**Background**

Households with hard floors, short carpets and low furniture want their floors cleaned daily without moving anything. We need a round robot vacuum with a mop pad, to be sold with a charging dock that already exists.

**Goals**
- Vacuum and wipe a hard floor in one pass. The user takes the pad off for washing.
- Run for 2.5 hours on one charge at the lowest suction. The system is 14.4 V and rated at 30 W.
- Reach at least 1,800 Pa of suction at full power.
- Hold at least 400 ml of dust, emptied without tools.
- Travel at 0.2 m/s or faster and cross sills 14 mm high.
- Sweep dirt lying 15 mm beyond its own side, along walls.
- Notice a light collision, and stop at stair edges, at magnetic boundary strips and when lifted.

**Constraints**
- Height at most 80 mm. Length and width at most 360 mm, flexible bristles excepted. Mass at most 2.6 kg.
- The dock has two sprung contacts, 89 mm apart, that meet the robot 116 mm ahead of its middle and 8 mm above the floor. It supplies 19 V at 0.6 A and sends an infrared beacon.
- Indoor use at 5 to 40 °C, among dust, hair and damp from the pad.
- 200 hours of cleaning a year for three years. Brushes, filter, pad and battery may be replaced in that time.
- Household vacuum cleaner safety to IEC 60335-2-2.
- 100,000 robots a year.
- Factory cost at most 60 euros, with battery and without dock.

The designer's answer:

**What the floor asks of the robot**

I plan for 2.3 kg, which is 22.6 N on the floor. A collision at 0.27 m/s carries ½ × 2.3 × 0.27² = 0.084 J, so the bumper needs travel rather than strength. The hard case is the sill. The belly clears the floor by 9 mm, so a 14 mm sill lifts the body while the wheels must still grip.

**A flat top instead of a turret**

A laser turret would map rooms well, but it takes about 20 mm of height. That leaves 60 mm for the body under the 80 mm limit. The houses over my 65 mm wheels reach 67.6 mm, and smaller wheels climb worse. The turret also strains the 60 euros. I use wheel encoders and five infrared rim sensors under a flat glass top, at 70 mm. The price is position drift, mostly on carpet.

**Where the large things go**

The caster is in the nose, with the battery behind it. The axle lies 3 mm behind the middle, the roller 32 mm behind, and the bin fills the rear. The roller's throat opens straight into the bin, so dirt has no hose to block. The bin pulls out backwards. A bin lifted from above would need a door in the top.

Four 18650 cells could lie flat, but that takes about 133 × 38 mm of floor. Stacked two high and two long they take 133 × 19 mm, and their 37.5 mm fits under the main board.

**Wheels that follow the floor**

Rigid wheels would lose grip as soon as the belly rides on a sill. Each wheel therefore sits on a 52.7 mm arm that swings 23°, a drop of 21 mm. A long tension spring pulls a 33 mm horn on the arm. At an estimated 12 N it presses the tyre down with 12 × 32.3 / 52.3 = 7.4 N, so the two springs carry about two thirds of the weight. The caster and a saddle in each wheel house take the rest.

A worm drive would be compact but wastes about half the power. Four spur stages give 2.5 × 2.5 × 3.33 × 2.83 = 59:1. The 4,700 rpm motor then turns the wheel at 80 rpm, or 0.27 m/s. Its 2.5 W is 5.1 mN·m, which gives 0.2 N·m at the wheel at 66% efficiency, or 6.2 N of push. That is close to what a tyre loaded with 7.4 N can grip, so a larger motor would mostly spin the wheel.

At the 0.4 N·m peak the last gear pair carries 0.4 / 0.0119 = 34 N, nearly 50 MPa at the root of the acetal pinion. The driver therefore limits the motor to 0.6 A. The 4 mm steel axle runs in two bronze bushes. Half the robot's weight, 11.3 N, acts 11.4 mm inboard of the inner bush's middle and bends the axle with about 20 MPa.

**Sweeping and lifting dirt**

Two side brushes reach 76.5 mm from axes that stand 104.3 mm off the centre line. That is 180.8 mm, or 21 mm beyond the body's side. A 0.8 W motor with 27:1 gives 0.03 N·m at 180 rpm.

The roller alternates soft blades, which wipe the floor, with bristle tufts for carpet. Its 7 W motor and 6.3:1 gears give 0.055 N·m at 1,000 rpm. The guard, roller and side brushes come off from below, because hair will wind round them.

**Suction and heat**

A 52 mm impeller at 20,000 rpm has a rim speed of 54 m/s. With ρu² = 3.6 kPa and a pressure coefficient near 0.56, that makes about 2,000 Pa. Brushes would wear fast at this speed over 600 hours, so this motor alone is brushless.

I estimate that it runs 60 K above the air round it. In a 40 °C room that is too hot for ABS, so the scroll that carries it is polycarbonate, and so are the cover and ducts welded to it. The impeller is PC-ABS; creep of its press fit near 100 °C has to be worked out. Rubber rings carry the scroll on three legs.

**Dust and water at the rear**

The bin has about 149 cm² of floor and 24 mm of height under the filter, or 0.36 litres. The sloping front, the sump and the space round the filter well bring it to about 0.49 litres. The mop plate hangs under the bin on two pegs and two pairs of magnets, so pad and dust come out together. Pad and pile are 0.8 mm thicker than their room, which presses them on the floor. A water tank would take dust volume and needs seals, so the pad is wetted by hand.

**Touch, edges and boundaries**

The bumper moves 3.5 mm against two sprung levers whose flags break light beams. Its foot is 16.2 mm above the floor, so a 14 mm sill passes under it and meets the sloping nose. Three cliff sensors look down at the nose and front flanks, two Hall sensors find boundary strips, and a switch at each arm reports a dropped wheel.

**Plastic parts at 100,000 a year**

A 50,000 euro mould adds 0.50 euro to each robot in the first year, so nearly every structural part is injection moulded, mostly in ABS. Most walls are 1.3 to 2.2 mm, with about 0.7° of draft. Where a mould's parting climbs a tall step, the step leans 3.5°. The cost aim also decides that one side panel moulding serves both sides and one bronze bush serves seven places. Soft pads and seals are die-cut, the roller motor's pinion is sintered, and the steel shafts are cold headed.

**Power and wiring**

The pack holds 14.4 × 2.9 = 41.8 Wh and has its own protection board. A 6.3 A fuse and a rocker switch follow it. The charger on the main board takes the dock's 19 V through two nickel-plated pads. The board lies over the battery with 22 keyed sockets along its edges. Wheel wires cross to the arm close to its pivot, where they only twist.

**Building and opening it**

1. Wheel modules, brush drives, roller unit, fan and bin are built on the bench.
2. The chassis takes the small sensors and caster, then the brush drives, roller unit and wheels.
3. Side panels and exhaust hood follow. The springs are hooked after them, because the left one lies over the hood.
4. Fan, rim sensors, levers and main board go in from above, then the plugs from the side, the bin, top shell and glass.
5. Bumper, battery, roller, guard and brushes come last.

The user reaches bin, pad, roller and brushes. Two screws open the battery hatch.

**Check against the brief**

- Vacuum and wipe in one pass: met in layout; wiping to be tested. The pad peels off by hand for washing.
- 2.5 hours: 41.8 Wh / 16 W = 2.6 hours with a new pack, a thin margin; to be tested. It needs 40 Wh, so a pack 5% down misses it: 18650 cells of higher capacity must go in. At the rated 30 W it is 1.4 hours.
- 1,800 Pa: about 2,000 Pa worked out; to be tested.
- 400 ml: the room is about 490 ml, of which about 350 ml lie below the inlet's lip; how much dust it holds in use is to be tested, and a flap added if it spills. No tools: met, by a hand catch and snap straps.
- 0.2 m/s: met, 0.27 m/s at the motor's rated speed.
- 14 mm sill: the bumper clears it at 16.2 mm; the climb is to be tested. A square edge meets the tyre at 55° (cos = 18.5 / 32.5) and asks for a grip of 1.4, more than plain rubber gives. The tread must hook on, or be made coarser.
- 15 mm beyond the side: met, 21 mm.
- Collision, stairs, strips, lifting: sensors provided; to be tested. No cliff sensor looks down at the rear, so the robot may back up only over floor it has just crossed.
- Size: met, 70 mm high, 320 mm wide and about 325 mm long with the mop pad, which stands out 1.8 mm at the rear (limits 80, 360 and 360 mm).
- Mass: planned at 2.3 kg; to be weighed.
- Dock: met for the pads, 89 mm apart, 116 mm ahead and 8 mm up; finding the beacon with the rim sensors is to be tested.
- 5 to 40 °C, dust and damp: to be tested, the fan motor's heat first.
- 600 hours: to be tested. The brushed motors are the doubt: their makers must state the brush life. Fatigue of the last acetal pinion, at about 25 MPa when rated, is still to be calculated.
- IEC 60335-2-2: to be tested.
- 60 euros: not costed; the parts list must be priced before release. Brushed motors, shared parts and the missing turret serve it; about a hundred screws work against it.

Two more points stay open. The impeller is not balanced singly, so its bearing load at 20,000 rpm needs a sum. The side brushes are watched only by their motor current, so a stall limit must be set.

design.py (build123d, millimetres) builds the pieces and their assembly, and ends with product, the parts list, where each made piece names the folder of its shop programs. Its other words: bodies: what moves as one, the first standing still; joins: how the copies of a body hold; joints: a tree, each at 0 in the pose drawn; stops: copies that meet at the end of a range; couples: gears, screws, belts and cables; followers: pushed along until they touch; rolls: how it runs on the floor; springs: their two ends; cables: drawn only; order: each copy with the way it comes from, and how far; show: about six seconds of the product at work; along: threaded on before the wire is fixed; limbs: a latch, tab or flap that bends as part of its piece; yearly: how many are made in a year; spec: the ratings, loads, sizes and flows of such a product; drives: what moves each axis. Part 1 of 5:

FILE: design.py
"""Slim round robot vacuum with a mop pad. The nose points to -y; +x is the robot's left."""

import functools
import math

from build123d import *


# Body
BODY_R, HEIGHT = 160, 70
BELLY, WALL, THIN = 9, 2, 1.6  # ground clearance and walls
FLOOR = BELLY + WALL
DRAFT, PIN_DRAFT = 0.7, 0.55
SHUT_OFF, END_BEVEL = 3.5, 15  # lean of the edges that a mould's parting climbs, and the turn of the facet that gives a wall's end such an edge
COVE, RIB_COVE, SMALL_COVE = 0.8, 0.6, 0.4  # inside corners of mouldings: between walls, at ribs, and beside gears or behind a polished face
GATE_DIMPLE = 0.6  # sinks a gate's vestige under a running face
CHAMFER_R, SKIRT_R, KNEE, FRONT_TOP = 144.5, 153, 24, 34  # the nose rises from the belly to its wall
GAP_X, GAP_Y, GAP_SLOPE, GAP = 137, -2.7, 0.39, 6.2  # slanted gap behind the bumper
RIM_Z, RIM_ROUND, RING_R = 56, 13, 139
GLASS_R, GLASS_THICK = 135, 2
TAPE_THICK, TAPE_RADII, TAPE_ARCS, TAPE_SPAN = 0.5, (122, 134), 6, 50  # foam tape, which lets glass and shell swell apart
DECK_TOP = HEIGHT - GLASS_THICK - TAPE_THICK
DECK = DECK_TOP - WALL
WELLS, WELL_D, WELL_TOP = [(54.4, -94.8), (88.3, -19.9), (146, 9.6)], 7.5, 46
REAR_POST, REAR_POST_TOP = (110, 68), 32  # two screws under the glass hold the rear together
SCALLOP, SCALLOP_D = (21.5, -151.8), 8
LABEL_X, LABEL_Y, LABEL_LEG = 47, (-55, 4), 6
PILOT = {2: 1.55, 2.2: 1.7, 2.6: 2.0, 2.9: 2.3}  # cored holes for thread-forming screws
CLEAR = {2.2: 2.5, 2.6: 2.9, 2.9: 3.2}
BOSS = {2.2: 4.6, 2.6: 5.4, 2.9: 6.2}
BOSS_TOP = 26  # bosses under the wheel carriers and the fan

# Side panels
PANEL_ANGLE, PANEL_END = 24, 41.3  # behind the axle
PANEL_Z = (FLOOR + RIM_Z) / 2
VENT_SPANS, VENT_ROWS, VENT_PITCH, VENT_HEIGHT = [(4.5, 14.8), (17.5, 28)], 4, 7.5, 2.6
EYE_ANGLE, EYE_WIDTH, EYE_HEIGHT = 35.5, 17, 33
PANEL_SCREW_R, PANEL_SCREW_ANGLE = 149, 16

# Bumper
BUMPER_Y, BUMPER_TRAVEL, BUMPER_WALL, FLANGE_R = -2.5, 3.5, 2.2, 143
STRIP_Z, STRIP_TOP, STRIP_R = 16.2, 19.2, 149.9  # a step of 16 passes under the bumper
STRIP_SCREW_R, STRIP_SCREW_ANGLES, STRIP_BOSS_TOP = 157, (8, 33, 53, 80), 26.7
STRIP_GUIDES = (20, 77, 86)  # ribs that the strips slide under
BAND_Z, BAND_END, BAND_PROUD = (31, 52), -23, 1
BUMPER_FOOT, BAND_FOOT = (BODY_R - 0.35, GAP_Y - GAP + GAP_SLOPE * (BODY_R - 0.35 - GAP_X)), (BODY_R - 1.1, BAND_END - 0.1)  # where the facets start
PEG_R, PEG_ANGLES, PEG_D, PEG_Z, PEG_SPARE = 145.2, (-72, 0, 72), 4, 63.5, 1.5  # pegs that guide the bumper
BUFFER, BUFFER_ANGLES, BUFFER_Z = (8, 6, 4.5), (-41, -12, 12, 41), 27.5  # rubber blocks that end its travel
LEVER_PIVOT, LEVER_Z, LEVER_THICK = (32, -138), 27, 4  # bumper levers
LEVER_NOSE_X, LEVER_NOSE_R, LEVER_BEVEL, LEVER_FLAG_Y, LEVER_STOP = 56, 2.5, 1.7, -113, (35.6, -126.4)
LEVER_SPRING_X, LEVER_SPRING_Y, LEVER_SPRING_LENGTH = 48, -138.3, 13
GATE, GATE_Z, FLAG_GAP, FLAG_WIDTH = (30, LEVER_FLAG_Y), 17, 1.8, 4.6  # the beam breaks at half of the travel
PEG_PLAYS = (0.4, 2.8, 0.4)  # the nose peg lets the bumper yaw when one side is hit

# Caster
CASTER, CASTER_WELL_D, CASTER_ROOF = (0, -117), 46, 36.3
CUP_R, CUP_Z, CUP_TOP, CUP_BOSS_TOP = 20.7, 6.5, 28.6, 35
CASTER_TRAIL, CASTER_R, CASTER_WIDTH, CASTER_PIN = 7.5, 13, 21, (3, 35)
STEM_D, STEM_BOSS_TOP = 4, 46

# Charging pads, cliff sensors, rocker, sounder
CONTACT, CONTACT_SIZE, CONTACT_THICK, BEZEL_SIZE, BEZEL_Z = (44.5, -116), (23, 17), 0.4, (32, 26), 8
TAB_WIDTH, TAB_SPAN, TAB_FOLD, TAB_BEND = 5, 24.6, 3.5, 0.4  # tabs folded over inside
CLIFF_RADII, CLIFF_ANGLES, CLIFF_SIZE, CLIFF_TOP = (146, 146.9, 146.9), (0, 66.2, -66.2), (27, 8), 22.4
CLIFF_Z, CLIFF_SEAT, SKID_R = 15.9, 20.4, 151.2  # the windows lie behind bevelled frames, which ride up a step
PANE_THICK, DIVIDER, CLIFF_EYE_X, CLIFF_KEY = 1, 1, 5.5, (-12.9, 0)
HALL, HALL_ANGLE, HALL_D = (71.7, -118), 33, 7
ROCKER, ROCKER_RECESS, ROCKER_PANEL, ROCKER_CUTOUT = (-110.2, 50.8), (25.6, 19.6), 13, (19.2, 12.9)
SOUNDER, SOUNDER_D, SOUNDER_HEIGHT, GRILLE, GRILLE_PITCH = (-136, 66), 12, 7.5, (-144.6, 57.6), 4
EYE_R, EYE_Z, NOSE_EYE, NOSE_EYE_Z, CORNER_EYE_Z = 143, 28, (0, -135), 41, 38  # rim sensor boards
HOOD_HALF, HOOD_Y, HOOD_HEIGHT, MULLION = 8.8, (-14.5, -2.3), 11.2, 3.9  # light traps between their emitters and receivers
NOTCH_HALF = 11.5  # they look out through notches in the top shell

# Battery: four 18650 cells, two high and two long
HATCH_X, HATCH_Y, HATCH_EAR, HATCH_SCREW = 70, (-89.3, -62.2), (48.5, -101.3), (40.3, -95.8)
PACK, PACK_Y, PACK_Z = (133, 19, 37.5), -75.7, FLOOR + 0.3
BAY_ROOF = 49.5
NOSE, NOSE_SIZE, NOSE_Z, NICHE_ROOF = (-26.5, -91), (10.4, 9), (20, 30), 31  # the pack's contact nose and its niche
BLADE_PITCH, CONNECTOR_SCREW = 3, (-17, -91.5)
HATCH_TONGUE_X, HATCH_TONGUE = 35, (12, 2.8)

# Main board and button
BOARD_Z, BOARD_THICK, BOARD_X, BOARD_Y, BOARD_WING = 55.5, 1.6, 62, (-127, -64), (-16, -30)
BOARD_SCREWS, BOARD_REST = [(42, PACK_Y), (17, -109)], (-44, -44)
SERIES = {"GH": (1.25, 4.5, 4.1, 4.25), "PH": (2, 5.9, 6, 5.5), "XH": (2.5, 4.9, 7, 6.1), "MF": (3, 6.65, 9.9, 5.6)}  # JST and Micro-Fit: pitch, ends, depth, height
PLUG_OUT, MF_PEG, MF_PEG_D = 2, (0, 4.6), 3  # a Micro-Fit header has a peg in the board
FRONT_EDGE, REAR_EDGE, WING_EDGE, NOSE_EDGE_X, SIDE_EDGE_X = BOARD_Y[0] + 1, BOARD_Y[1] - 1, BOARD_WING[1] - 1, WELLS[0][0] + 1, BOARD_X - 1
SOCKETS = {  # series, ways, middle of the mouth, and the way it faces from the nose; plugs that fit each other's sockets have one pin-out
    "battery": ("MF", 3, (-SIDE_EDGE_X, -59.2), -90),
    "rocker": ("MF", 2, (-SIDE_EDGE_X, -46.6), -90),
    "left wheel": ("PH", 8, (SIDE_EDGE_X, -77), 90),
    "right wheel": ("PH", 8, (-SIDE_EDGE_X, -77), -90),
    "fan": ("PH", 4, (-24, WING_EDGE), 180),
    "roller": ("XH", 2, (-35.7, WING_EDGE), 180),
    "sounder": ("GH", 2, (-45.3, WING_EDGE), 180),
    "left brush": ("PH", 2, (NOSE_EDGE_X, -105.5), 90),
    "right brush": ("PH", 2, (-NOSE_EDGE_X, -105.5), -90),
    "dock": ("PH", 3, (29.9, FRONT_EDGE), 0),
    "nose eye": ("GH", 4, (-19.2, FRONT_EDGE), 0),
    "left eye": ("GH", 4, (NOSE_EDGE_X, -115.3), 90),
    "right eye": ("GH", 4, (-NOSE_EDGE_X, -115.3), -90),
    "left rear eye": ("GH", 4, (33, REAR_EDGE), 180),
    "right rear eye": ("GH", 4, (-55.2, WING_EDGE), 180),
    "nose cliff": ("GH", 4, (19.2, FRONT_EDGE), 0),
    "left cliff": ("GH", 4, (45, REAR_EDGE), 180),
    "right cliff": ("GH", 4, (-28.9, FRONT_EDGE), 0),
    "left gate": ("GH", 3, (39.9, FRONT_EDGE), 0),
    "right gate": ("GH", 3, (-37.9, FRONT_EDGE), 0),
    "left boundary": ("GH", 3, (48.3, FRONT_EDGE), 0),
    "right boundary": ("GH", 3, (-46.3, FRONT_EDGE), 0),
}
BUTTON, BUTTON_D, BUTTON_TRAVEL, KEY_HEIGHT, KEY_D = (0, -89), 28, 0.3, 7, 3.5
BUTTON_FREE = 0.5  # room over its flange, so that no tolerance holds the key down

# Wheel modules
TRACK, TYRE_D, TYRE_WIDTH, TREAD_BLOCKS, TREAD_DEPTH, HUB_D, HUB_LEAN = 211, 65, 16, 26, 1.6, 57, 0.15
HUB_KEYS, HUB_KEY, HUB_SEAT = 12, (2.4, 7, 2), 3.6  # lugs on the rim, which the tyre is moulded round, and the end of the axle
PIVOT_Y, PIVOT_Z, ARM_SWING = -49, 26, 23
ARM_X, ARM_DEPTH, ARM_PLATE, ARM_HALF, ARM_WAIST = 114, 13, 1.8, 14.9, 10.2
DROP_STOP = (15, 19)  # from and to, along the arm: the ridge on the cover that its waist lands on
PINION_TEETH, SHIFT = 12, 0.3
WHEEL_STAGES = [(0.5, 30), (0.5, 30), (0.6, 40), (0.7, 34)]  # module and teeth of each driven gear
ARM_AXES = [sum(m * (PINION_TEETH + z) / 2 for m, z in WHEEL_STAGES[: k + 1]) for k in range(4)]
ARM_LENGTH = ARM_AXES[-1]
ARM_ANGLE = math.degrees(math.asin((TYRE_D / 2 - PIVOT_Z) / ARM_LENGTH))
ARM_SCREWS = [(6.2, 10.2), (6.2, -10.2), (47.5, 15), (47.5, -15)]
LEVELS = (2.2, 5.2, 9.6)  # the three planes of gears in the arm
GEAR_PIN, SHAFT_D, BUSH_D, BUSH_LENGTH = 2, 4, 7.2, 4.3
SEAT_R, SEAT_LENGTH, TRUNNION_D = 14.3, 20.4, 6
INNER_CHEEK, OUTER_CHEEK = (94, 96.6), (129.2, 131.6)
HORN_LENGTH, HORN_ROOT, HORN_WIDTHS = 33, 7, (11, 8)  # it carries the spring clear over the drop switch
HORN_ANGLE = 90 + ARM_SWING / 2 - ARM_ANGLE
SPRING_X, SPRING_POST_Y, SPRING_D = 127.5, 44, 8
SPRING_POST_TOP, HOOK_SEAT = 62, 57.5  # the post, and the floor of its notch for the spring's hook
HOUSE_X, HOUSE_Y, HOUSE_TOP, HOUSE_WALL = (94.9, 117), (-31.6, 37.8), 66.3, 1.3  # inside of the wheel house
ARM_BOX_X, ARM_BOX_Y, ARM_BOX_TOP, ARM_SLOT_TOP = 133.7, (-26.3, 21), 50.4, 40.8  # inside of the box over the arm
POST_TIE = (SPRING_X, SPRING_POST_Y - 6), (SPRING_X + 2.5, ARM_BOX_Y[1] + 1.7)  # a rib props the spring's post against the kerb of the wheel house
COVER_X, COVER_Y = 69.3, (-69.3, -25)
COVER_SCREWS, COVER_SEAT, COVER_BOSS_TOP = [(120.3, -61.5), (137.4, -33.3), (88.7, -30.2), (90, -64.7)], 10.9, 13.5
CARRIER_SCREWS = [(84, -74), (77, -19), (140.4, -18), (123.5, 28)]
DROP_SWITCH = (-38.7, 45.7)  # y of its face, z of its middle; the horn lays its lever flat
DROP_HINGE = (DROP_SWITCH[0] - 0.5, DROP_SWITCH[1] - 5.5)
MOTOR_HOLES, PINION_WIDTH = 17, 4
MOTOR_SHAFT, ROLLER_SHAFT, FAN_SHAFT, KNURL = 2, 2.3, 3, 0.05  # sizes 370 and 500, size 385, blower; the knurls stand so much proud
BUSH_SEAT, PIN_SEAT = BUSH_D - 0.08, GEAR_PIN - 0.03  # press fits
PIN_HOLE, SIDE_PIN_LENGTH = GEAR_PIN + 0.06, 14  # gear pins are pressed in at one end and slip into the lid
ARM_PIN_LENGTH, ARM_PIN_Z, PIN_VENT = 12, (0, 2.1, 2.1), 1.2  # shoulders in the lid keep the pins in; the first stands on the motor's face

# Side brushes
BRUSH, BRUSH_REACH, BRUSH_ARMS, BRUSH_PHASE = (104.3, -86.6), 76.5, 3, 182
RECESS_D, RECESS_TOP, DOME_R, DOME_Z, SPOKE_ROOM = 30, 14, 29.5, 7.4, 8.2
BRUSH_HUB_D, BRUSH_HUB_TOP, SPOKE_R, SPOKE_WIDTH, TUFT_Z, TUFT_THICK, TUFT_WIDTH = 26, 12.3, 16, 7.6, 4.2, 1.6, 5.4
SIDE_MODULE, SIDE_TEETH, SIDE_HEADING = 0.5, 36, 215  # three equal stages
SIDE_PITCH = SIDE_MODULE * (PINION_TEETH + SIDE_TEETH) / 2
SIDE_Z, SIDE_GEAR_Z, SIDE_RISE, SIDE_ROOF, SIDE_SCREW = RECESS_TOP + WALL, 17.9, 4.3, 31, (21, 14)
SIDE_PIN_Z = (SIDE_Z, SIDE_Z + 0.8)  # the first gear pin stands on the chassis and the second in a blind hole, so that neither drops out
SIDE_JOURNAL, SIDE_SPIGOT, SIDE_HEX, BARB_Z, SIDE_PLATE_SCREW = 7, 3, 5, 8.3, (46, 0)
CORNER_ANGLE = math.degrees(math.atan2(BRUSH[0], -BRUSH[1]))  # the corner sensors stand over the brushes and look straight out
EYE_KEY_R, EYE_KEY_ANGLE, EYE_KEY_D = 10, 180 + CORNER_ANGLE - SIDE_HEADING, 1.7  # the pin that aims a rim board

# Roller
ROLLER_Y, ROLLER_R, CORE_D, CORE_BORE, CORE_HALF = 32, 19, 19, 11.4, 64  # ROLLER_R is the height of its axis
TUFT_R, BLADE_R, TUNNEL_R = ROLLER_R + 1, ROLLER_R, 22.8  # the blades wipe the floor, and the tufts press 1 into it
TUFT_HOLE, TUFT_DEPTH, TUFT_PITCH, TUFT_SPLAY, BAND_WIDTH, BAND_DEPTH = 2.5, 2.6, 3.7, 1.7, 3.4, 0.8
TUFT_HEIGHT, TUFT_SWING = 9.4, 14.5  # over the core, as the floor bends it; the radius at which a row has the twist of the blades
ROW_ANGLE, ROW_STAGGER = 251, 9.5  # the first row of tufts, and the lead of its middle over its ends
ROLLER_ROWS, ROLLER_TWIST, WIRE_X, WIRE_D, WIRE_Y, WIRE_Z = 4, 25, 24.5, 1, (12.6, 50.8), 4.6
WIRE_BEND, WIRE_HOOK, WIRE_TAIL = 1.5, 1, 2  # its ends are bent over inside
GUARD_X, GUARD_Y, GUARD_Z, MOUTH_X, MOUTH_Y = (-80.5, 86), (10, 68.6), 7, 73.5, (14.7, 49.3)
CLAMP_SCREWS, CLAMP_Z, LIP_Y, LIP_HALF = [(22.6, 60.8), (67.5, 60.8)], 4, 51.6, 72
LATCH_X, LATCH_WIDTH, LATCH_WINDOW, LATCH_Y, TONGUE_X = 48.5, 15, 23, 61.7, 48
HOUSING_TOP, HOUSING_SCREWS, HAT_TOP = 41.6, [(-25, 2.5), (66, 2.5), (-87, 57), (89.7, 57)], 20
ROLLER_MODULE, ROLLER_TEETH = 0.8, (14, 44, 13, 26)  # pinion, idler, its pinion, drive gear
IDLER_ANGLE, MOTOR_ANGLE, CASE_DEPTH, ROLLER_PEG = 59, 25, 10.7, 6
ROLLER_BUSH_Z, ROLLER_BOSS = [THIN + 0.2 - k * BUSH_LENGTH for k in (1, 2)], BUSH_D + 4
GUARD_RIB_Y = (56.2, 57.7)  # shuts the tunnel behind
CASE_POSTS, SUNK_POSTS = [(-11, 24.5), (31, 4)], [(14, 35), (39, 14.5)]  # the sunk screws lie beside the wheel house
END_CAP, END_CAP_X = 15, (66.5, 76.5)

# Fan
FAN, FAN_Z, FAN_TOP, DUCT_TOP, FAN_EYE = (30, -24), 43, 54.6, DECK - 0.6, 24
IMPELLER_D, IMPELLER_BLADES, IMPELLER_Z, BLADE_HEIGHT, VANE_THICK = 52, 17, 45.2, 6.4, 1.4
FAN_LEGS, FAN_MOTOR_Z = [(-6, -51), (-18, -13), (78.5, -4)], 40.8
RING, RING_SQUEEZED = (10.6, 4.6, 1.5), 1.25  # rubber rings over and under each leg
FAN_SEAT = BOSS_TOP + 2 * RING_SQUEEZED + THIN
OUTLET_X, OUTLET_Z = 36, (46.3, 52.3)
SHROUD_STUD, STUD_D = 0.55, 1  # studs on the vanes, at this share of their length, centre the shroud
EXHAUST, EXHAUST_SIZE, EXHAUST_ROOF, EXHAUST_SCREW = (110.8, 51), (21, 16), 50.6, (137, 60)  # the way to the left vents
SHELF_Z, SHELF_TOP, COLLAR_TOP = FAN_TOP + THIN, FAN_TOP + 3, 54  # the exhaust passes over the corner of the bin

# Bin and mop
BIN_Y, BIN_X, BIN_FOOT_X, BIN_WING = 69.3, 94, 90.7, (119, 102.5)
BIN_FRONT, BIN_SPLIT, BIN_TOP, BIN_WALL, BIN_TRAVEL = 47, 42, RIM_Z - 0.4, 1.8, 120
BIN_KNEE = BIN_SPLIT - (BIN_Y - BIN_FRONT)
BAY_X, BIN_ROUND = BIN_WING[0] + 0.6, 7  # the opening for the bin, and its upper corners
SEAL, SEAL_GAP, THROAT_X = 3, 2, 31  # foam, and the gap it is squeezed into
LID_Z = BIN_SPLIT + SEAL_GAP
STRAP_X, STRAP_Y, STRAP_WIDTH, STRAP_END, LUG_Z = 97.4, 84, 14, 36.5, 39.8  # snap straps of the lid
HINGE_Y, HINGE_X, KNUCKLE, LID_SWING = 44.2, 62, 8, 245
FILTER, FILTER_Y, FILTER_Z, FILTER_POST = (120, 44, 8), 96, 38.8, (72, 96)
PREFILTER = (FILTER[0] + 2.4, FILTER[1] + 2.4)  # mesh and foam fill the well
CATCH_WIDTH, CATCH_Y, CATCH_Z, CATCH_TRAVEL, CATCH_FLOOR = 34, 152.5, 30, 3.5, 19
CATCH_BACK, CATCH_GATE = CATCH_Y - 5.9, (0, -(CATCH_Z + BIN_TOP) / 2)
MOP_Y, MOP_X, MOP_R, MOP_CENTRE, MOP_THICK, MOP_HEM = 85, 85, 164, -2.2, 3, 3.5
MOP_EAR_R, MOP_EAR_ANGLE = 11.2, 44
MOP_PILE = 1
MOP_PLATE_Z, MOP_PEG, MOP_PEG_D, MOP_MAGNET = 4, (55, 112), 5, (42, 124)
TAPES, TAPE_SIZE = [(-70, 108), (70, 108), (0, 140)], (50, 16)

SIDES = (1, -1)  # left, right


# Sketches


def polar(r, angle, centre=(0, 0)):
    return centre[0] + r * math.cos(math.radians(angle)), centre[1] + r * math.sin(math.radians(angle))


def from_nose(r, angle, y=0):
    return polar(r, angle - 90, (0, y))


def both(*points):
    return [(side * x, y) for side in SIDES for x, y in points]


def paired(*faces):
    return [*faces, *(face.mirror(Plane.YZ) for face in faces)]


def outline(points):
    """A face through corners (x, y) or (x, y, radius)."""
    corners, ends = [Vector(*p[:2]) for p in points], []
    for k, (corner, point) in enumerate(zip(corners, points)):
        if len(point) < 3 or not point[2]:
            ends.append((corner, None, corner))
            continue
        back, on = (corners[k - 1] - corner).normalized(), (corners[(k + 1) % len(corners)] - corner).normalized()
        half = math.acos(back.dot(on)) / 2
        run, rise = point[2] / math.tan(half), point[2] / math.sin(half) - point[2]
        ends.append((corner + back * run, corner + (back + on).normalized() * rise, corner + on * run))
    edges = []
    for (start, middle, end), following in zip(ends, ends[1:] + ends[:1]):
        if middle is not None:
            edges.append(Edge.make_three_point_arc(start, middle, end))
        if (following[0] - end).length > 1e-6:
            edges.append(Edge.make_line(end, following[0]))
    face = Face(Wire(edges))
    return face if face.normal_at().Z > 0 else -face


def symmetric(points):
    return outline([*points, *((-p[0], *p[1:]) for p in reversed(points))])


def rect(x0, x1, y0, y1, r=0):
    return outline([(x0, y0, r), (x1, y0, r), (x1, y1, r), (x0, y1, r)])


def plate(at, size, r=0, angle=0):
    return Pos(*at) * Rot(0, 0, angle) * rect(-size[0] / 2, size[0] / 2, -size[1] / 2, size[1] / 2, r)


def octagon(at, size, corner):
    x, y = size[0] / 2, size[1] / 2
    return Pos(*at) * symmetric([(x - corner, -y, 1), (x, corner - y, 1), (x, y - corner, 1), (x - corner, y, 1)])


def hexagon(flats):
    return outline([polar(flats / math.sqrt(3), 60 * k) for k in range(6)])


def disc(at, d):
    return Pos(*at) * Face(Wire.make_circle(d / 2))


def discs(points, d):
    return [disc(at, d) for at in points]


def slot(a, b, width, end_width=None):
    """Two circles and the tangents between them."""
    ra, rb = width / 2, (end_width or width) / 2
    way = math.degrees(math.atan2(b[1] - a[1], b[0] - a[0]))
    turn = math.degrees(math.acos((ra - rb) / math.dist(a, b)))
    a1, a2, b1, b2 = polar(ra, way + turn, a), polar(ra, way - turn, a), polar(rb, way + turn, b), polar(rb, way - turn, b)
    edges = [Edge.make_three_point_arc(a1, polar(ra, way + 180, a), a2), Edge.make_line(a2, b2)]
    edges += [Edge.make_three_point_arc(b2, polar(rb, way, b), b1), Edge.make_line(b1, a1)]
    return Face(Wire(edges))


def one(shape):
    return max(shape.faces(), key=lambda face: face.area)


def merged(first, *others):
    return one(first + list(others))


def grown(face, by):
    result = Face(face.outer_wire().offset_2d(by, kind=Kind.ARC if by > 0 else Kind.INTERSECTION))
    return result if result.normal_at().Z > 0 else -result


def rounded(face, r):
    return grown(grown(face, -r), r)


def gear(module, teeth, shift, phase=0):
    """Involute teeth of 20 degrees, with a tooth on the angle phase and 0.16 modules of backlash to a pair."""
    pressure, pitch = math.radians(20), module * teeth / 2
    base, root, tip = pitch * math.cos(pressure), pitch - module * (1.25 - shift), pitch + module * (1 + shift)
    involute = lambda angle: math.tan(angle) - angle
    thick = (math.pi / 2 + 2 * shift * math.tan(pressure) - 0.08) / teeth + involute(pressure)
    half = lambda r: math.degrees(thick - involute(math.acos(min(base / r, 1))))
    flank = [root, max(pitch, (root + tip) / 2 - 0.2 * module), tip]
    edges = []
    for k in range(teeth):
        middle = phase + 360 * k / teeth
        rise, fall = [polar(r, middle - half(r)) for r in flank], [polar(r, middle + half(r)) for r in reversed(flank)]
        edges += [Edge.make_three_point_arc(*rise), Edge.make_line(rise[-1], fall[0]), Edge.make_three_point_arc(*fall)]
        edges.append(Edge.make_line(fall[-1], polar(root, middle + 360 / teeth - half(root))))
    return Face(Wire(edges))


def pinion_teeth(module, teeth=PINION_TEETH, phase=0):
    return gear(module, teeth, SHIFT, phase)


def wheel_teeth(module, teeth, gap_at=0):
    return gear(module, teeth, -SHIFT, gap_at + 180 / teeth)


# Features


def edges_at(shape, z):
    return shape.edges().filter_by(lambda edge: all(abs((edge @ t).Z - z) < 1e-3 for t in (0, 0.5, 1)))


def rooted(solid, z, r):
    """The solid with a fillet all round its foot, where it stands on a floor at z."""
    box = solid.bounding_box()
    floor = Solid.extrude(Pos(0, 0, z) * rect(box.min.X - 3, box.max.X + 3, box.min.Y - 3, box.max.Y + 3), (0, 0, math.copysign(1, z - box.center().Z)))
    whole = (solid + floor).solid()
    return (whole.fillet(r, edges_at(whole, z).filter_by(lambda edge: solid.distance_to(edge @ 0.5) < 0.01)) - floor).solid()


def coves(part, places, r=COVE):
    """Rounds the inside corners that run through the places."""
    fillet([part.edges().sort_by_distance(place)[0] for place in places], r)


def prism(face, z0, z1, draft=DRAFT, on=Plane.XY, edge=0, root=0):
    """The sketch at its size on z0, drawn in by the draft toward z1. Heights under 3 need none. Radii: edge on z1, root round the foot on z0."""
    solid = Solid.extrude(Pos(0, 0, z0) * face, (0, 0, z1 - z0))
    if draft and abs(z1 - z0) > 2.9:
        sides = [side for side in solid.faces() if abs(side.normal_at().Z) < 0.01]
        solid = solid.draft(sides, Plane((0, 0, z0), z_dir=(0, 0, z1 - z0)), draft)
    if edge:
        solid = solid.fillet(edge, edges_at(solid, z1))
    return on.location * (rooted(solid, z0, root) if root else solid)


def spun(profile, at=(0, 0)):
    """The profile (r, z) revolved about an upright axis."""
    return Pos(*at) * Rot(0, 0, 90) * Solid.revolve(Plane.XZ.location * outline(profile), 360, Axis.Z)


def pad(faces, z0, z1, draft=DRAFT, on=Plane.XY, within=None, outside=None, mode=Mode.ADD, edge=0, root=0):
    solids = [prism(face, z0, z1, draft, on, edge, root) for face in (faces if isinstance(faces, list) else faces.faces())]
    if within:
        solids = [bit for solid in solids for bit in (solid & within).solids()]
    if outside:
        solids = [bit for solid in solids for bit in (solid - outside).solids()]
    add(solids, mode=mode)


def pocket(faces, z0, z1, draft=DRAFT, on=Plane.XY, within=None, edge=0):
    pad(faces, z0, z1, draft, on, within, mode=Mode.SUBTRACT, edge=edge)


def holes(points, d, z0, z1, on=Plane.XY):
    pocket(discs(points, d), z0, z1, 0, on)


def cored(points, d, z0, z1):
    """Deep holes, formed by drafted pins that enter at z0."""
    pocket(discs(points, d), z0, z1, PIN_DRAFT)


def press_seat(at, d, z0, z1):
    """A long seat for a shaft or bush of diameter d, formed by two drafted pins that meet in its middle."""
    for end in (z0, z1):
        cored([at], d - 0.02, end, (z0 + z1) / 2)


def revolved(profile, points=((0, 0),), mode=Mode.ADD):
    add([spun(profile, at) for at in points], mode=mode)


def screw_bosses(points, size, z0, z1, floor=0, cove=0):
    """Bosses from z0 to z1 with a lead-in, cored back to z0 less floor; cove is the radius round their feet."""
    way, r, pilot = math.copysign(1, z1 - z0), BOSS[size] / 2, PILOT[size] / 2 + 0.03
    root, bottom = r + abs(z1 - z0) * math.tan(math.radians(DRAFT)), z0 - way * floor
    tip = pilot - abs(z1 - bottom) * math.tan(math.radians(PIN_DRAFT))
    boss = spun([(0, z0), (root, z0), (r, z1), (0, z1)])
    boss = rooted(boss, z0, cove) if cove else boss
    add([Pos(*at) * boss for at in points])
    revolved([(0, z1), (pilot + 0.3, z1), (pilot, z1 - way * 0.3), (tip, bottom), (0, bottom)], points, Mode.SUBTRACT)


def lead_ins(points, d, z, way=1, size=0.3):
    """Chamfers at the mouths of holes; way is 1 where they open upward."""
    revolved([(0, z), (d / 2 + size, z), (d / 2 - 0.1, z - way * (size + 0.1)), (0, z - way * (size + 0.1))], points, Mode.SUBTRACT)


# Chassis


def ahead(shift=0):
    """All that lies in front of the gap behind the bumper."""
    return symmetric([(180, -200), (180, GAP_Y + shift + GAP_SLOPE * (180 - GAP_X)), (GAP_X, GAP_Y + shift)])


def behind(shift=0):
    return symmetric([(GAP_X, GAP_Y + shift), (180, GAP_Y + shift + GAP_SLOPE * (180 - GAP_X)), (180, 200)])


def along_gap(x0, x1, y0, y1):
    gap_y = lambda x: GAP_Y + GAP_SLOPE * (x - GAP_X)
    return outline([(x0, gap_y(x0) + y0), (x1, gap_y(x1) + y0), (x1, gap_y(x1) + y1), (x0, gap_y(x0) + y1)])


@functools.cache
def bowl(inset):
    """The belly with its chamfer and front wall, inset from the outside."""
    lean = 0.6 * (inset - WALL / 2)
    return spun([(0, BELLY + inset), (CHAMFER_R - 0.6 * inset, BELLY + inset, inset / 2), (SKIRT_R - inset, KNEE + 0.3 * inset), (SKIRT_R - inset + lean, HEIGHT), (0, HEIGHT)])


def dome():
    return spun([(0, DOME_Z), (RECESS_D / 2 + 2, DOME_Z), (DOME_R - 2, BELLY - 0.9, 3), (DOME_R, BELLY), (DOME_R, BELLY + 1), (0, BELLY + 1)], BRUSH) & prism(disc((0, 0), 2 * CHAMFER_R - 1), 0, FLOOR, 0)


def hatch_outline():
    (y0, y1), (ear_x, ear_y) = HATCH_Y, HATCH_EAR
    return one(symmetric([(ear_x, ear_y, 3.5), (ear_x, y0, 4.5), (HATCH_X, y0, 4), (HATCH_X, y1, 2.5)]) - disc(CASTER, CASTER_WELL_D + 10))


def cliff_outlines(margin=0):
    return [plate(from_nose(r, angle), [size + 2 * margin for size in CLIFF_SIZE], 0.6 + margin, angle) for r, angle in zip(CLIFF_RADII, CLIFF_ANGLES)]


def cover_outline():
    y0, y1 = COVER_Y
    return outline([(COVER_X, y0, 12), (116.3, y0, 2), (126.1, -64), (135.4, -42.9), (141, -41), (145, y1), (COVER_X, y1, 12)])


def cover_lug():
    """The seat of the cover's outer screw, which reaches into the chamfer."""
    x, y = COVER_SCREWS[1]
    return slot((x, y), (x + 12, y - 3), 8.4)


def wheel_opening():
    return outline([(94.4, -31.8, 0.6), (113, -31.8), (113, -34.3), (ARM_BOX_X, -34.3, 0.6), (ARM_BOX_X, ARM_BOX_Y[1], 3), (HOUSE_X[1], ARM_BOX_Y[1], 5), (HOUSE_X[1], 38, 4), (94.4, 38, 4)])


def kerbs(*zone):
    """The foot of the wheel house, round the opening."""
    return list(((grown(wheel_opening(), 1.9) & rect(*zone)) - wheel_opening()).faces())


def bin_outline():
    """The bin seen from above, before the round of the body trims it."""
    x, y = BIN_WING
    return symmetric([(BIN_X, BIN_FRONT, 3), (BIN_X + 2.4, y - 9.5), (x, y), (x + 2, 180)])


def bin_crown(inset=0):
    """The bin seen from behind, with its round upper corners."""
    x = BAY_X - 0.4 - inset
    return prism(symmetric([(x + 0.8, 0), (x, BIN_TOP - inset, BIN_ROUND - inset)]), 0, -BODY_R - 1, 0, Plane.XZ)


def bay_wall():
    y = BIN_WING[1]
    bend, end = (BIN_X + 2.6, y - 9.7), (BAY_X, y - 0.1)
    return outline([(BIN_X + 0.2, BIN_FRONT + 4), (BIN_X + 2.4, BIN_FRONT + 4), (bend[0] + 2.1, bend[1] - 1.5), (end[0] + 0.9, end[1] - 2), end, (*bend, RIB_COVE)])


def side_screws():
    return [polar(way * SIDE_SCREW[1], SIDE_HEADING + 90, polar(SIDE_SCREW[0], SIDE_HEADING, BRUSH)) for way in SIDES]


def cross(at, size, thick=THIN):
    return merged(plate(at, (size[0], thick)), plate(at, (thick, size[1])))


def eye_key(screw, facing):
    return polar(EYE_KEY_R, facing + EYE_KEY_ANGLE, screw)


def key_fin(screw, key, z0, z1):
    """A fin beside a rim board's boss, with the pin that enters the board's notch."""
    pad(slot([(4 * a + b) / 5 for a, b in zip(screw, key)], key, 2.4), z0, z1)
    pad(disc(key, EYE_KEY_D), z1, z1 + 1.4)


def roller_bulge(r, x0, x1):
    return prism(disc((ROLLER_Y, ROLLER_R), 2 * r), x0, x1, 0, Plane.YZ)


def nose_step():
    """Ahead of the walls at the gap; its back leans, and the mould's parting climbs it."""
    return prism(ahead(), FLOOR, KNEE, SHUT_OFF)


def chassis_nose():
    """The front bowl with the side brush recesses and the cliff sensor pockets."""
    middle = bowl(WALL / 2)
    with BuildPart() as nose:
        add((bowl(0) - bowl(WALL)) & prism(ahead(0.5), BELLY, FRONT_TOP))
        pocket(paired(rect(40, 64, -160, -132)), FRONT_TOP, LEVER_Z - 1)
        add([dome(), dome().mirror(Plane.YZ)])
        pad(discs(both(BRUSH), RECESS_D + 3.8), KNEE, DOME_Z, outside=middle)
        pad(discs(both(side_screws()[0]), 10.6), KNEE, BELLY + 0.5, outside=middle)
        pad(discs(both(BRUSH), RECESS_D + 3.6), FLOOR - 1.5, SIDE_Z, within=middle)
        pocket(discs(both(BRUSH), RECESS_D), FRONT_TOP, SIDE_Z)
        pocket(discs(both(side_screws()[0]), 8), FRONT_TOP, FLOOR)
        pocket(discs(both(BRUSH), RECESS_D), DOME_Z - 1, RECESS_TOP, edge=COVE)
        holes(both(BRUSH), 2 * SPOKE_R + 2.8, DOME_Z - 1, SPOKE_ROOM)
        holes(both(BRUSH), SIDE_JOURNAL + 4.3, RECESS_TOP, SIDE_Z)
        skid = spun([(0, BELLY), (CHAMFER_R + 0.3, BELLY), (2 * SKID_R - CHAMFER_R, 2 * STRIP_Z - BELLY), (2 * SKID_R - CHAMFER_R, FRONT_TOP), (0, FRONT_TOP)])
        pad(cliff_outlines(1.25), KNEE, BELLY, within=skid, outside=middle)
        pad(cliff_outlines(1.3), FLOOR - 0.5, CLIFF_SEAT, within=middle)
        pad(paired(*(plate(from_nose(SKIRT_R - 1.5, angle), (THIN, 8), 0, angle) for angle in STRIP_GUIDES)), KNEE, STRIP_TOP + 0.2, outside=middle)
        pocket(cliff_outlines(), BELLY, FRONT_TOP, -DRAFT)
        pad(discs(both(SCALLOP), SCALLOP_D + 3.2), FLOOR, KNEE - 1, within=middle)
        pocket(discs(both(SCALLOP), SCALLOP_D), BELLY, KNEE - 2.6)
        # Bezels of the charging pads, with slots for their tabs
        pad([octagon(at, BEZEL_SIZE, 5) for at in both(CONTACT)], BELLY, BEZEL_Z)
        edge = CONTACT[1] - BEZEL_SIZE[1] / 2
        for x, _ in both(CONTACT):
            pocket(outline([(edge, BEZEL_Z), (edge + 3.6, BEZEL_Z), (edge, BELLY - 0.1)]), x - 8.5, x + 8.5, 0, Plane.YZ)
        tabs = lambda inset, size: [plate((x + way * (TAB_SPAN / 2 - inset), y), size) for x, y in both(CONTACT) for way in SIDES]
        pocket([octagon(at, [size + 0.4 for size in CONTACT_SIZE], 2.4) for at in both(CONTACT)] + tabs(1.3, (3.2, TAB_WIDTH + 0.6)), BEZEL_Z, BEZEL_Z + CONTACT_THICK)
        pocket(tabs(0.3, (1.2, TAB_WIDTH + 0.6)), BEZEL_Z + CONTACT_THICK, FLOOR)
        holes(both(HALL), HALL_D, BELLY, FLOOR)
    return nose.part


def niche(margin=0):
    return plate((NOSE[0], NOSE[1] + 0.5), (12.4 + 2 * margin, 13 + 2 * margin), 1 + margin)


def tongue_rooms():
    return [prism(face, FLOOR, FLOOR + 3.4) for face in paired(plate((HATCH_TONGUE_X, HATCH_Y[1] - 1), (HATCH_TONGUE[0] + 1, 7)))]


def chassis_towers():
    """Battery bay, caster well, screw wells and rocker seat, as they stand on the floor."""
    bay = plate((0, PACK_Y), (PACK[0] + 3, PACK[1] + 2), 3)
    with BuildPart() as towers:
        pad(grown(hatch_outline(), 1.4), FLOOR, FLOOR + THIN)
        pad(grown(bay, 1.8), FLOOR + THIN, BAY_ROOF + 1.8, edge=COVE + 1.8, root=COVE)
        pad(niche(1.8), FLOOR, NICHE_ROOF + 1.8)
        front = PACK_Y - PACK[1] / 2 - WALL
        pad(rect(CONNECTOR_SCREW[0] - 3, CONNECTOR_SCREW[0] + 2, CONNECTOR_SCREW[1] + 1, front), FLOOR, NICHE_ROOF + 1.8)
        pad(paired(rect(WELLS[0][0] - 3.2, WELLS[0][0] + 3.2, WELLS[0][1] + 3.8, front)), FLOOR, WELL_TOP)
        screw_bosses([CONNECTOR_SCREW], 2.2, FLOOR + THIN, NICHE_ROOF + 1.8, -13)
        pocket(bay, FLOOR, BAY_ROOF, edge=COVE)
        pocket(niche(), FLOOR, NICHE_ROOF)
        pocket(plate(NOSE, (9.2, 5)), NICHE_ROOF, NICHE_ROOF + 1.8)
        add(tongue_rooms(), mode=Mode.SUBTRACT)
        pad(discs(both(HATCH_SCREW), 12.4), FLOOR, COVER_BOSS_TOP + THIN)
        pocket(discs(both(HATCH_SCREW), 9.6), FLOOR, COVER_BOSS_TOP)
        screw_bosses(both(HATCH_SCREW), 2.2, COVER_BOSS_TOP + THIN, 21.5, THIN)
        pad(disc(CASTER, CASTER_WELL_D + 3.6), FLOOR, CASTER_ROOF + WALL, edge=COVE + 1.8, root=COVE, outside=prism(cliff_outlines()[0], BELLY, CLIFF_Z, -DRAFT))
        pad(disc(CASTER, STEM_D + 4.4), CASTER_ROOF + WALL, STEM_BOSS_TOP, root=COVE)
        pad(discs(both(WELLS[1]), WELL_D + 3.1), FLOOR, WELL_TOP)
        pad(discs(both(*WELLS[::2]), WELL_D + 3.1), FLOOR, WELL_TOP, root=COVE)
        holes(both(*WELLS), CLEAR[2.9], FLOOR, WELL_TOP)
        holes([CASTER], STEM_D + 0.2, FLOOR, STEM_BOSS_TOP)
        pad(plate(ROCKER, [size + 2 * THIN for size in ROCKER_RECESS], 4), FLOOR, ROCKER_PANEL + THIN)
        pocket(plate(ROCKER, ROCKER_CUTOUT), FLOOR, ROCKER_PANEL + THIN, 0)
        screw_bosses([NOSE_EYE], 2.2, CASTER_ROOF + WALL, NOSE_EYE_Z, WALL)
        key_fin(NOSE_EYE, eye_key(NOSE_EYE, 0), CASTER_ROOF + WALL, NOSE_EYE_Z)
        screw_bosses(both(BOARD_SCREWS[0]), 2.2, BAY_ROOF + 1.8, BOARD_Z, 1.8)
        screw_bosses(both(BOARD_SCREWS[1]), 2.2, CASTER_ROOF + WALL, BOARD_Z)
    return towers.part

def chassis_fittings():
    """Bosses, posts, kerbs and ribs on the floor"""
    middle, seat_y = bowl(WALL / 2), LEVER_SPRING_Y + LEVER_SPRING_LENGTH
    with BuildPart() as fittings:
        pad([rect(-58, 58, y - 0.6, y + 0.6) for y in (-58, -12)] + [rect(x - 0.6, x + 0.6, -63, -4) for x in (-57, -22, 14, 57)], FLOOR, FLOOR + 2.8, root=RIB_COVE)
        pad(paired(*kerbs(93, 140, COVER_Y[1] + 0.2, 45)), FLOOR, PIVOT_Z, PIN_DRAFT)
        pad(paired(rect(BIN_X + 0.25, BIN_X + 2.3, 36.5, BIN_FRONT + 5)), FLOOR, KNEE)
        pad(paired(merged(plate((SPRING_X + 1, SPRING_POST_Y + 2), (7, 2.4)), plate((SPRING_X, SPRING_POST_Y - 1), (2.8, 14)))), FLOOR, 48)
        pad(paired(plate((SPRING_X, SPRING_POST_Y - 1), (1.8, 12))), 48, SPRING_POST_TOP)
        pocket(paired(plate((SPRING_X, SPRING_POST_Y - 3), (5, 2))), SPRING_POST_TOP, HOOK_SEAT)
        pad(paired(bay_wall()), FLOOR, BIN_SPLIT + 6)
        pocket(paired(rect(BIN_X, STRAP_X + 2.6, STRAP_Y - STRAP_WIDTH / 2 - 1, 110)), BIN_SPLIT + 6, STRAP_END - 1)
        pad(cross(BOARD_REST, (7, 7), 2.2), FLOOR, BOARD_Z, root=RIB_COVE)
        pad(paired(*(plate(polar(BODY_R - WALL - 1, angle), (THIN, 10), 0, angle) for angle in (9, 21, 35))), FLOOR, FLOOR + 2.8)
        pad(discs(both(LEVER_PIVOT), 7.2), FLOOR, LEVER_Z, within=middle)
        screw_bosses(both(LEVER_PIVOT), 2.2, LEVER_Z, LEVER_Z + LEVER_THICK + 0.3, 14)
        pad(paired(one(plate((LEVER_SPRING_X, seat_y - 1.1), (9.6, 5.4)) - plate((LEVER_SPRING_X, seat_y - 3.2), (5.6, 6)))), FLOOR, LEVER_Z + 6)
        pad(paired(plate((LEVER_SPRING_X, seat_y - 1.2), (7, 2.8))), FLOOR, LEVER_Z - 0.6)
        pad(paired(rect(LEVER_STOP[0] - 0.2, LEVER_SPRING_X - 4, LEVER_STOP[1] - 0.9, LEVER_STOP[1] + 0.9)), FLOOR, LEVER_Z + LEVER_THICK)
        screw_bosses(both(*side_screws()), 2.6, FLOOR, SIDE_Z + THIN, cove=RIB_COVE)
        screw_bosses(both(*CARRIER_SCREWS), 2.6, FLOOR, BOSS_TOP, cove=RIB_COVE)
        pad([cross(at, (10, 10), 2) for at in FAN_LEGS], FLOOR, BOSS_TOP, root=RIB_COVE)
        screw_bosses(FAN_LEGS, 2.2, FLOOR, FAN_SEAT, -11)
        screw_bosses(HOUSING_SCREWS, 2.6, FLOOR, HAT_TOP - WALL)
        pad([cross(at, (9, 9), 2) for at in both(REAR_POST)], FLOOR, EYE_Z - 2, root=RIB_COVE)
        screw_bosses(both(REAR_POST), 2.9, FLOOR, REAR_POST_TOP)
        screw_bosses([EXHAUST_SCREW], 2.2, FLOOR, EXHAUST_ROOF - THIN, -22, RIB_COVE)
        screw_bosses(both(polar(PANEL_SCREW_R, PANEL_SCREW_ANGLE)), 2.6, FLOOR, PANEL_Z - 1, cove=RIB_COVE)
        screw_bosses(both(polar(EYE_R, EYE_ANGLE)), 2.2, FLOOR, EYE_Z, cove=RIB_COVE)
        for facing in (90 + EYE_ANGLE, -90 - EYE_ANGLE):
            key_fin(from_nose(EYE_R, facing), eye_key(from_nose(EYE_R, facing), facing), FLOOR, EYE_Z)
        screw_bosses(both((GATE[0], GATE[1] - 9.5)), 2.2, FLOOR, GATE_Z)
        pad(paired(plate((GATE[0], GATE[1] + 4.4), (9.6, 1.8))), FLOOR, GATE_Z + 1.8)
        pocket(paired(plate((GATE[0], GATE[1] + 4.4), (6.2, 3))), GATE_Z + 1.8, GATE_Z)
    return fittings.part


def make_chassis():
    grille = [polar(GRILLE_PITCH * k, 67, polar(GRILLE_PITCH * row, 25, GRILLE)) for row, run in enumerate((6, 6, 4, 2)) for k in range(run)] + [polar(GRILLE_PITCH, -8, polar(GRILLE_PITCH * 3, 25, GRILLE))]
    corner = lambda y, way: outline([(LABEL_X, y), (LABEL_X, y + way * LABEL_LEG), (LABEL_X - 1.2, y + way * LABEL_LEG), (LABEL_X - 1.2, y + way * 1.2), (LABEL_X - LABEL_LEG, y + way * 1.2), (LABEL_X - LABEL_LEG, y)])
    with BuildPart() as rear:
        add(spun([(0, BELLY), (BODY_R - 1, BELLY), (BODY_R, BELLY + 1), (BODY_R, FLOOR), (0, FLOOR)]) & prism(behind(), BELLY, FLOOR))
        pad(paired(along_gap(140, 157, -1.2, 1.7)), FLOOR, KNEE, outside=nose_step() - bowl(WALL / 2))
        holes(grille, 1.7, BELLY, FLOOR)
        # Bulge under the roller's gear, and the opening for the roller guard and the bin
        add(roller_bulge(14.8, -94.3, GUARD_X[0]) & prism(rect(-100, 0, 0, 60), 0, FLOOR, 0))
        add(roller_bulge(13.3, -93.1, GUARD_X[0]), mode=Mode.SUBTRACT)
        pocket([rect(*GUARD_X, GUARD_Y[0], 80, 4), symmetric([(BIN_FOOT_X + 0.3, BIN_Y - 0.3), (BIN_FOOT_X + 9, 170)])], BELLY, FLOOR)
    nose, towers, fittings = chassis_nose(), chassis_towers(), chassis_fittings()
    with BuildPart() as chassis:
        add([nose, rear.part])
        pocket(grown(hatch_outline(), 0.2), BELLY, FLOOR)
        pocket(paired(grown(cover_outline(), 0.2)), FLOOR, DOME_Z - 1, -DRAFT)
        pocket(paired(grown(cover_lug(), 0.2)), COVER_BOSS_TOP + 0.2, BELLY - 1, -SHUT_OFF)
        pocket(paired(corner(LABEL_Y[0], 1), corner(LABEL_Y[1], -1)), BELLY, BELLY + 0.3)
        add([towers, fittings])
        pocket(paired(wheel_opening()), BELLY, FLOOR)
        pocket(disc(CASTER, CASTER_WELL_D), BELLY, CASTER_ROOF, edge=COVE)
        pocket(discs(both(*WELLS), WELL_D), BELLY, WELL_TOP - WALL)
        pocket(plate(ROCKER, ROCKER_RECESS, 2.5), BELLY, ROCKER_PANEL)
        # Roots of the brush towers, kerbs and bay walls, and the web of the spring posts
        roots = both(polar(RECESS_D / 2 + 1.8, 140, BRUSH), (ARM_BOX_X + 2, 0), (BIN_X + 4, 80), (110, 96))
        coves(chassis, [(*at, FLOOR) for at in roots] + [(*at, 30) for at in both((SPRING_X + 1.2, SPRING_POST_Y + 1), (SPRING_X + 1.2, SPRING_POST_Y + 3))], RIB_COVE)
        pad(paired(slot(*POST_TIE, WALL)), FLOOR, PIVOT_Z, PIN_DRAFT, root=RIB_COVE)
    return chassis.part


def sunk_screws(points):
    """Seats for screw heads in a cover that lies flush with the belly."""
    pad(discs(points, 8.4), FLOOR, COVER_BOSS_TOP, within=bowl(0))
    pocket(discs(points, 5.4), COVER_SEAT, DOME_Z - 1, -DRAFT)
    holes(points, CLEAR[2.2], BELLY, COVER_BOSS_TOP)


def make_battery_hatch():
    with BuildPart() as hatch:
        pad(hatch_outline(), BELLY, FLOOR)
        sunk_screws(both(HATCH_SCREW))
        pad([plate((x, PACK_Y), (1.2, 14)) for x in (-50, -17, 17, 50)], FLOOR, PACK_Z)  # ribs under the pack
        y, tip, top = HATCH_Y[1], HATCH_Y[1] + HATCH_TONGUE[1], FLOOR + 2
        tongue = outline([(y - 2.4, FLOOR), (y, FLOOR), (y, FLOOR + 0.1), (tip, FLOOR + 0.1), (tip, top - 0.7), (y, top), (y - 2.4, top)])
        for side in SIDES:
            pad(tongue, side * HATCH_TONGUE_X - HATCH_TONGUE[0] / 2, side * HATCH_TONGUE_X + HATCH_TONGUE[0] / 2, 0, Plane.YZ)
    return hatch.part


def make_battery_pad():
    return sheet((100, 8), 1)


def make_charging_pad(folded=True):
    """Stamped contact; its two tabs pass through the belly and are folded over inside."""
    t, r, y = CONTACT_THICK, TAB_BEND, TAB_SPAN / 2
    top = FLOOR - BEZEL_Z + t
    straight = top - r - t + math.pi / 2 * (r + t / 2) + TAB_FOLD - r - t
    end = [(y, top, r + t), (y - TAB_FOLD, top), (y - TAB_FOLD, top - t), (y - t, top - t, r)] if folded else [(y, straight), (y - t, straight)]
    with BuildPart() as contact:
        pad(octagon((0, 0), CONTACT_SIZE, 2.4), 0, t)
        pad(paired(outline([(0, 0), (y, 0, r + t), *end, (y - t, t, r), (0, t)])), -TAB_WIDTH / 2, TAB_WIDTH / 2, 0, Plane.XZ)
    return contact.part


def make_cliff_housing():
    """Two dark chambers. Their divider reaches down between the panes, so that no light crosses inside."""
    height = CLIFF_TOP - CLIFF_Z
    with BuildPart() as housing:
        pad(plate((0, 0), [size + 0.04 for size in CLIFF_SIZE], 0.62), PANE_THICK, height, -DRAFT)
        pad(plate((0, 0), (CLIFF_SIZE[0] + 2.4, 1.4)), height, CLIFF_SEAT - CLIFF_Z)
        pad(plate((0, 0), (DIVIDER, CLIFF_SIZE[1])), PANE_THICK, 0)
        pocket(paired(rect(2.3, CLIFF_SIZE[0] / 2 - 1.4, -3, 3, 0.6)), height, PANE_THICK + 1.1)
        pocket(paired(rect(2.6, CLIFF_EYE_X + 1.5, -2.2, 2.2, 0.6)), PANE_THICK, PANE_THICK + 1.1)
        cored([(0, 0)], PILOT[2.2], height, 1.55)
        pad(disc(CLIFF_KEY, 1.2), height, height + 1.4)
    return housing.part


def make_cliff_window():
    return sheet(((CLIFF_SIZE[0] - DIVIDER) / 2 - 0.1, CLIFF_SIZE[1] - 0.1), PANE_THICK, 0.6)


def make_rim_hood():
    """Two dark tunnels, for the receiver and the emitter. Its lips lie along the board's front edge."""
    (front, back), wall, edge = HOOD_Y, 1.1, EYE_BOARD[2] - 0.1
    tunnels = paired(rect(0.7, HOOD_HALF - wall, front - 2, back - wall, COVE))
    with BuildPart() as hood:
        pad(rect(-HOOD_HALF, HOOD_HALF, front - 4, back, COVE + wall), 0, HOOD_HEIGHT, PIN_DRAFT, edge=RIB_COVE + wall)
        pad(rect(-20, 20, front, 0), 0, HOOD_HEIGHT + 1, SHUT_OFF, mode=Mode.INTERSECT)
        pad(rect(-HOOD_HALF, HOOD_HALF, front, edge), 0, -BOARD_THICK)
        pad(one(slot((0, 0), (0, back), 5) & rect(-5, 5, back - 0.5, 5)), 0, THIN)
        pocket(tunnels, -BOARD_THICK, HOOD_HEIGHT - wall, PIN_DRAFT, edge=RIB_COVE)
        holes([(0, 0)], CLEAR[2.2], 0, THIN)
    return hood.part


def make_sensor_cover():
    with BuildPart() as cover:
        pad(merged(plate((0, 0), (16, 10), 0.8), plate((0, 5.5), (4, 6), 0.8)), 0, -THIN)
        pocket(outline([(-5, -THIN), (-2, -THIN), (-5, -0.9)]), -8, 8, 0, Plane.YZ)
        pad(disc((0, 0), HALL_D - 0.1), 0, 2.8)
        pocket(disc((0, 0), 4.6), 2.8, 0)
    return cover.part


# Top shell, side panels and button


@functools.cache
def shell_body(inset):
    """The top shell as one solid, inset from its outside."""
    low = 1 if inset else 0
    ledge = HEIGHT - BUMPER_WALL - 0.2 - 0.8 * inset
    deck = [(RING_R - 2.5 + inset / 2, DECK_TOP - inset), (0, DECK_TOP - inset)]
    front = spun([(0, FRONT_TOP - low), (SKIRT_R - inset + 0.1 * inset, FRONT_TOP - low), (SKIRT_R - inset - 0.35, ledge, 8 - 0.8 * inset), (deck[0][0], ledge), *deck])
    rear = spun([(0, RIM_Z - low), (BODY_R - inset, RIM_Z - low), (BODY_R - inset - 0.2, HEIGHT - inset, RIM_ROUND - inset), (deck[0][0], HEIGHT - inset), *deck])
    return (front & prism(ahead(1.5 + 4 * low), HEIGHT, FRONT_TOP - 1)) + (rear & prism(behind(inset), RIM_Z - low, HEIGHT + 1))


def skirt_notches():
    """Where the rim sensors look out, on each side of a mullion."""
    width = NOTCH_HALF - MULLION / 2
    notches = paired(plate(((MULLION + width) / 2, -SKIRT_R), (width, 10)))
    return [Rot(0, 0, angle) * prism(notch, FRONT_TOP - 1, BAND_Z[1] + 1.5, SHUT_OFF) for angle in (0, CORNER_ANGLE, -CORNER_ANGLE) for notch in notches]


def shell_step():
    """Under the rear rim; its front leans, and the mould's parting climbs it."""
    return prism(behind(), RIM_Z, FRONT_TOP - 1, -SHUT_OFF)


def make_top_shell():
    middle = spun([(0, 0), (BODY_R - 1, 0), (BODY_R - 1, HEIGHT - 1, RIM_ROUND - 1), (RING_R - 1, HEIGHT - 1), (RING_R - 1, DECK + 1), (0, DECK + 1)])
    with BuildPart() as shell:
        add(shell_body(0))
        pad(disc((0, 0), 2 * RING_R), HEIGHT, DECK + 0.5, -DRAFT)
        add([shell_body(WALL), *skirt_notches()], mode=Mode.SUBTRACT)
        add(shell_step() - prism(disc((0, 0), 2 * SKIRT_R - 0.8), RIM_Z, FRONT_TOP - 1, PIN_DRAFT), mode=Mode.SUBTRACT)  # rebates in the skirt's ends
        pocket(disc((0, 0), 2 * GLASS_R + 2), HEIGHT, DECK_TOP)
        holes([BUTTON], BUTTON_D + 0.5, DECK, DECK_TOP)
        pocket(disc((0, 0), 2 * RING_R + 1.8) - disc((0, 0), 2 * RING_R + 0.6), HEIGHT, HEIGHT - 0.3)
        corners = one(disc((0, 0), 2 * BODY_R) - disc((0, 0), 2 * (BODY_R - WALL))) & rect(0.1 - BAY_X, BAY_X - 0.1, 0, BODY_R + 1)
        pad(corners, RIM_Z, RIM_Z - BIN_ROUND + 2, outside=bin_crown(-0.5))
        pegs = [from_nose(PEG_R, angle, BUMPER_Y) for angle in PEG_ANGLES]
        run = BUMPER_TRAVEL + PEG_SPARE
        pocket([plate((x, y + run / 2), (PEG_D + play, PEG_D + run), 0.5) for (x, y), play in zip(pegs, PEG_PLAYS)], HEIGHT, DECK - 4, 0)
        pocket(paired(rect(HOUSE_X[0] - 1.6, HOUSE_X[1] + 1.6, -11, 17, 1)), DECK, DECK_TOP)  # for the crowns of the wheel houses
        # Posts, and the guides of the bin and side panels
        pad(discs(both(*WELLS), BOSS[2.9]), WELL_TOP, HEIGHT, -DRAFT, within=middle)
        cored(both(*WELLS), PILOT[2.9], WELL_TOP, DECK - 0.5)
        lead_ins(both(*WELLS), PILOT[2.9], WELL_TOP, -1)
        pad(discs(both(REAR_POST), 10.6), DECK + 0.5, REAR_POST_TOP)
        pocket(discs(both(REAR_POST), 7.4), DECK_TOP, REAR_POST_TOP + WALL)
        holes(both(REAR_POST), CLEAR[2.9], REAR_POST_TOP, REAR_POST_TOP + WALL)
        pad([rect(x - 0.7, x + 0.7, BIN_FRONT + (4 if x < 80 else 17), 150) for x in (-80, -30, 30, 80)], HEIGHT, BIN_TOP + 0.2, within=middle)
        pad(paired(*(plate(polar(BODY_R - WALL - 1.4, angle), (2.6, THIN), 0, angle) for angle in (9, 21, 31))), RIM_Z - 2.8, HEIGHT, -DRAFT, within=middle)
    return shell.part


def make_top_plate():
    with BuildPart() as glass:
        revolved([(0, HEIGHT - GLASS_THICK), (GLASS_R, HEIGHT - GLASS_THICK), (GLASS_R, HEIGHT - 0.5), (GLASS_R - 0.5, HEIGHT), (0, HEIGHT)])
        holes([BUTTON], BUTTON_D + 2, DECK_TOP, HEIGHT)
    return glass.part


def make_glass_tape():
    sector = outline([(0, 0), polar(200, -TAPE_SPAN / 2), polar(200, TAPE_SPAN / 2)])
    with BuildPart() as tape:
        pad(one((disc((0, 0), 2 * TAPE_RADII[1]) - disc((0, 0), 2 * TAPE_RADII[0])) & sector), 0, TAPE_THICK)
    return tape.part


def make_button():
    r, foot, flange = BUTTON_D / 2, BOARD_Z + BOARD_THICK + KEY_HEIGHT, DECK - BUTTON_FREE
    with BuildPart() as button:
        revolved([(0, HEIGHT), (r - 0.08, HEIGHT, 0.8), (r, flange), (r + 1.5, flange), (r + 1.5, flange - 1.3), (r - 1.4, flange - 1.3), (r - 1.5, HEIGHT - THIN, RIB_COVE), (0, HEIGHT - THIN)])
        pad(disc((0, 0), KEY_D + 2.6), HEIGHT - THIN, foot - 2.5)  # it is pressed on the key's plunger
        holes([(0, 0)], KEY_D - 0.03, foot - 2.5, foot)
        lead_ins([(0, 0)], KEY_D - 0.03, foot - 2.5, -1)
        cored([(0, 0)], KEY_D - 1, foot, HEIGHT - THIN)
        pocket(disc((0, 0), BUTTON_D - 5) - disc((0, 0), BUTTON_D - 7), HEIGHT, HEIGHT - 0.3)
    return button.part


def panel_ring(r0, r1):
    """Crowned by a hair."""
    outer, inner = (Edge.make_three_point_arc((0, -r + 0.2, -40), (0, -r, 0), (0, -r + 0.2, 40)) for r in (r1, r0))
    return Solid.revolve(Face(Wire([outer, inner, *(Edge.make_line(outer @ t, inner @ t) for t in (0, 1))])), 360, Axis.Z)


def panel_y(angle):
    return BODY_R * math.sin(math.radians(angle - PANEL_ANGLE))


def eye_outline():
    return plate((panel_y(EYE_ANGLE), 0), (EYE_WIDTH, EYE_HEIGHT), EYE_WIDTH / 2 - 0.5)


def panel_screw():
    return polar(PANEL_SCREW_R, PANEL_SCREW_ANGLE - PANEL_ANGLE)


def bay_side():
    """The way of the bin, past the panel's rear end."""
    return Rot(0, 0, -PANEL_ANGLE) * rect(0, BAY_X, 0, BODY_R)
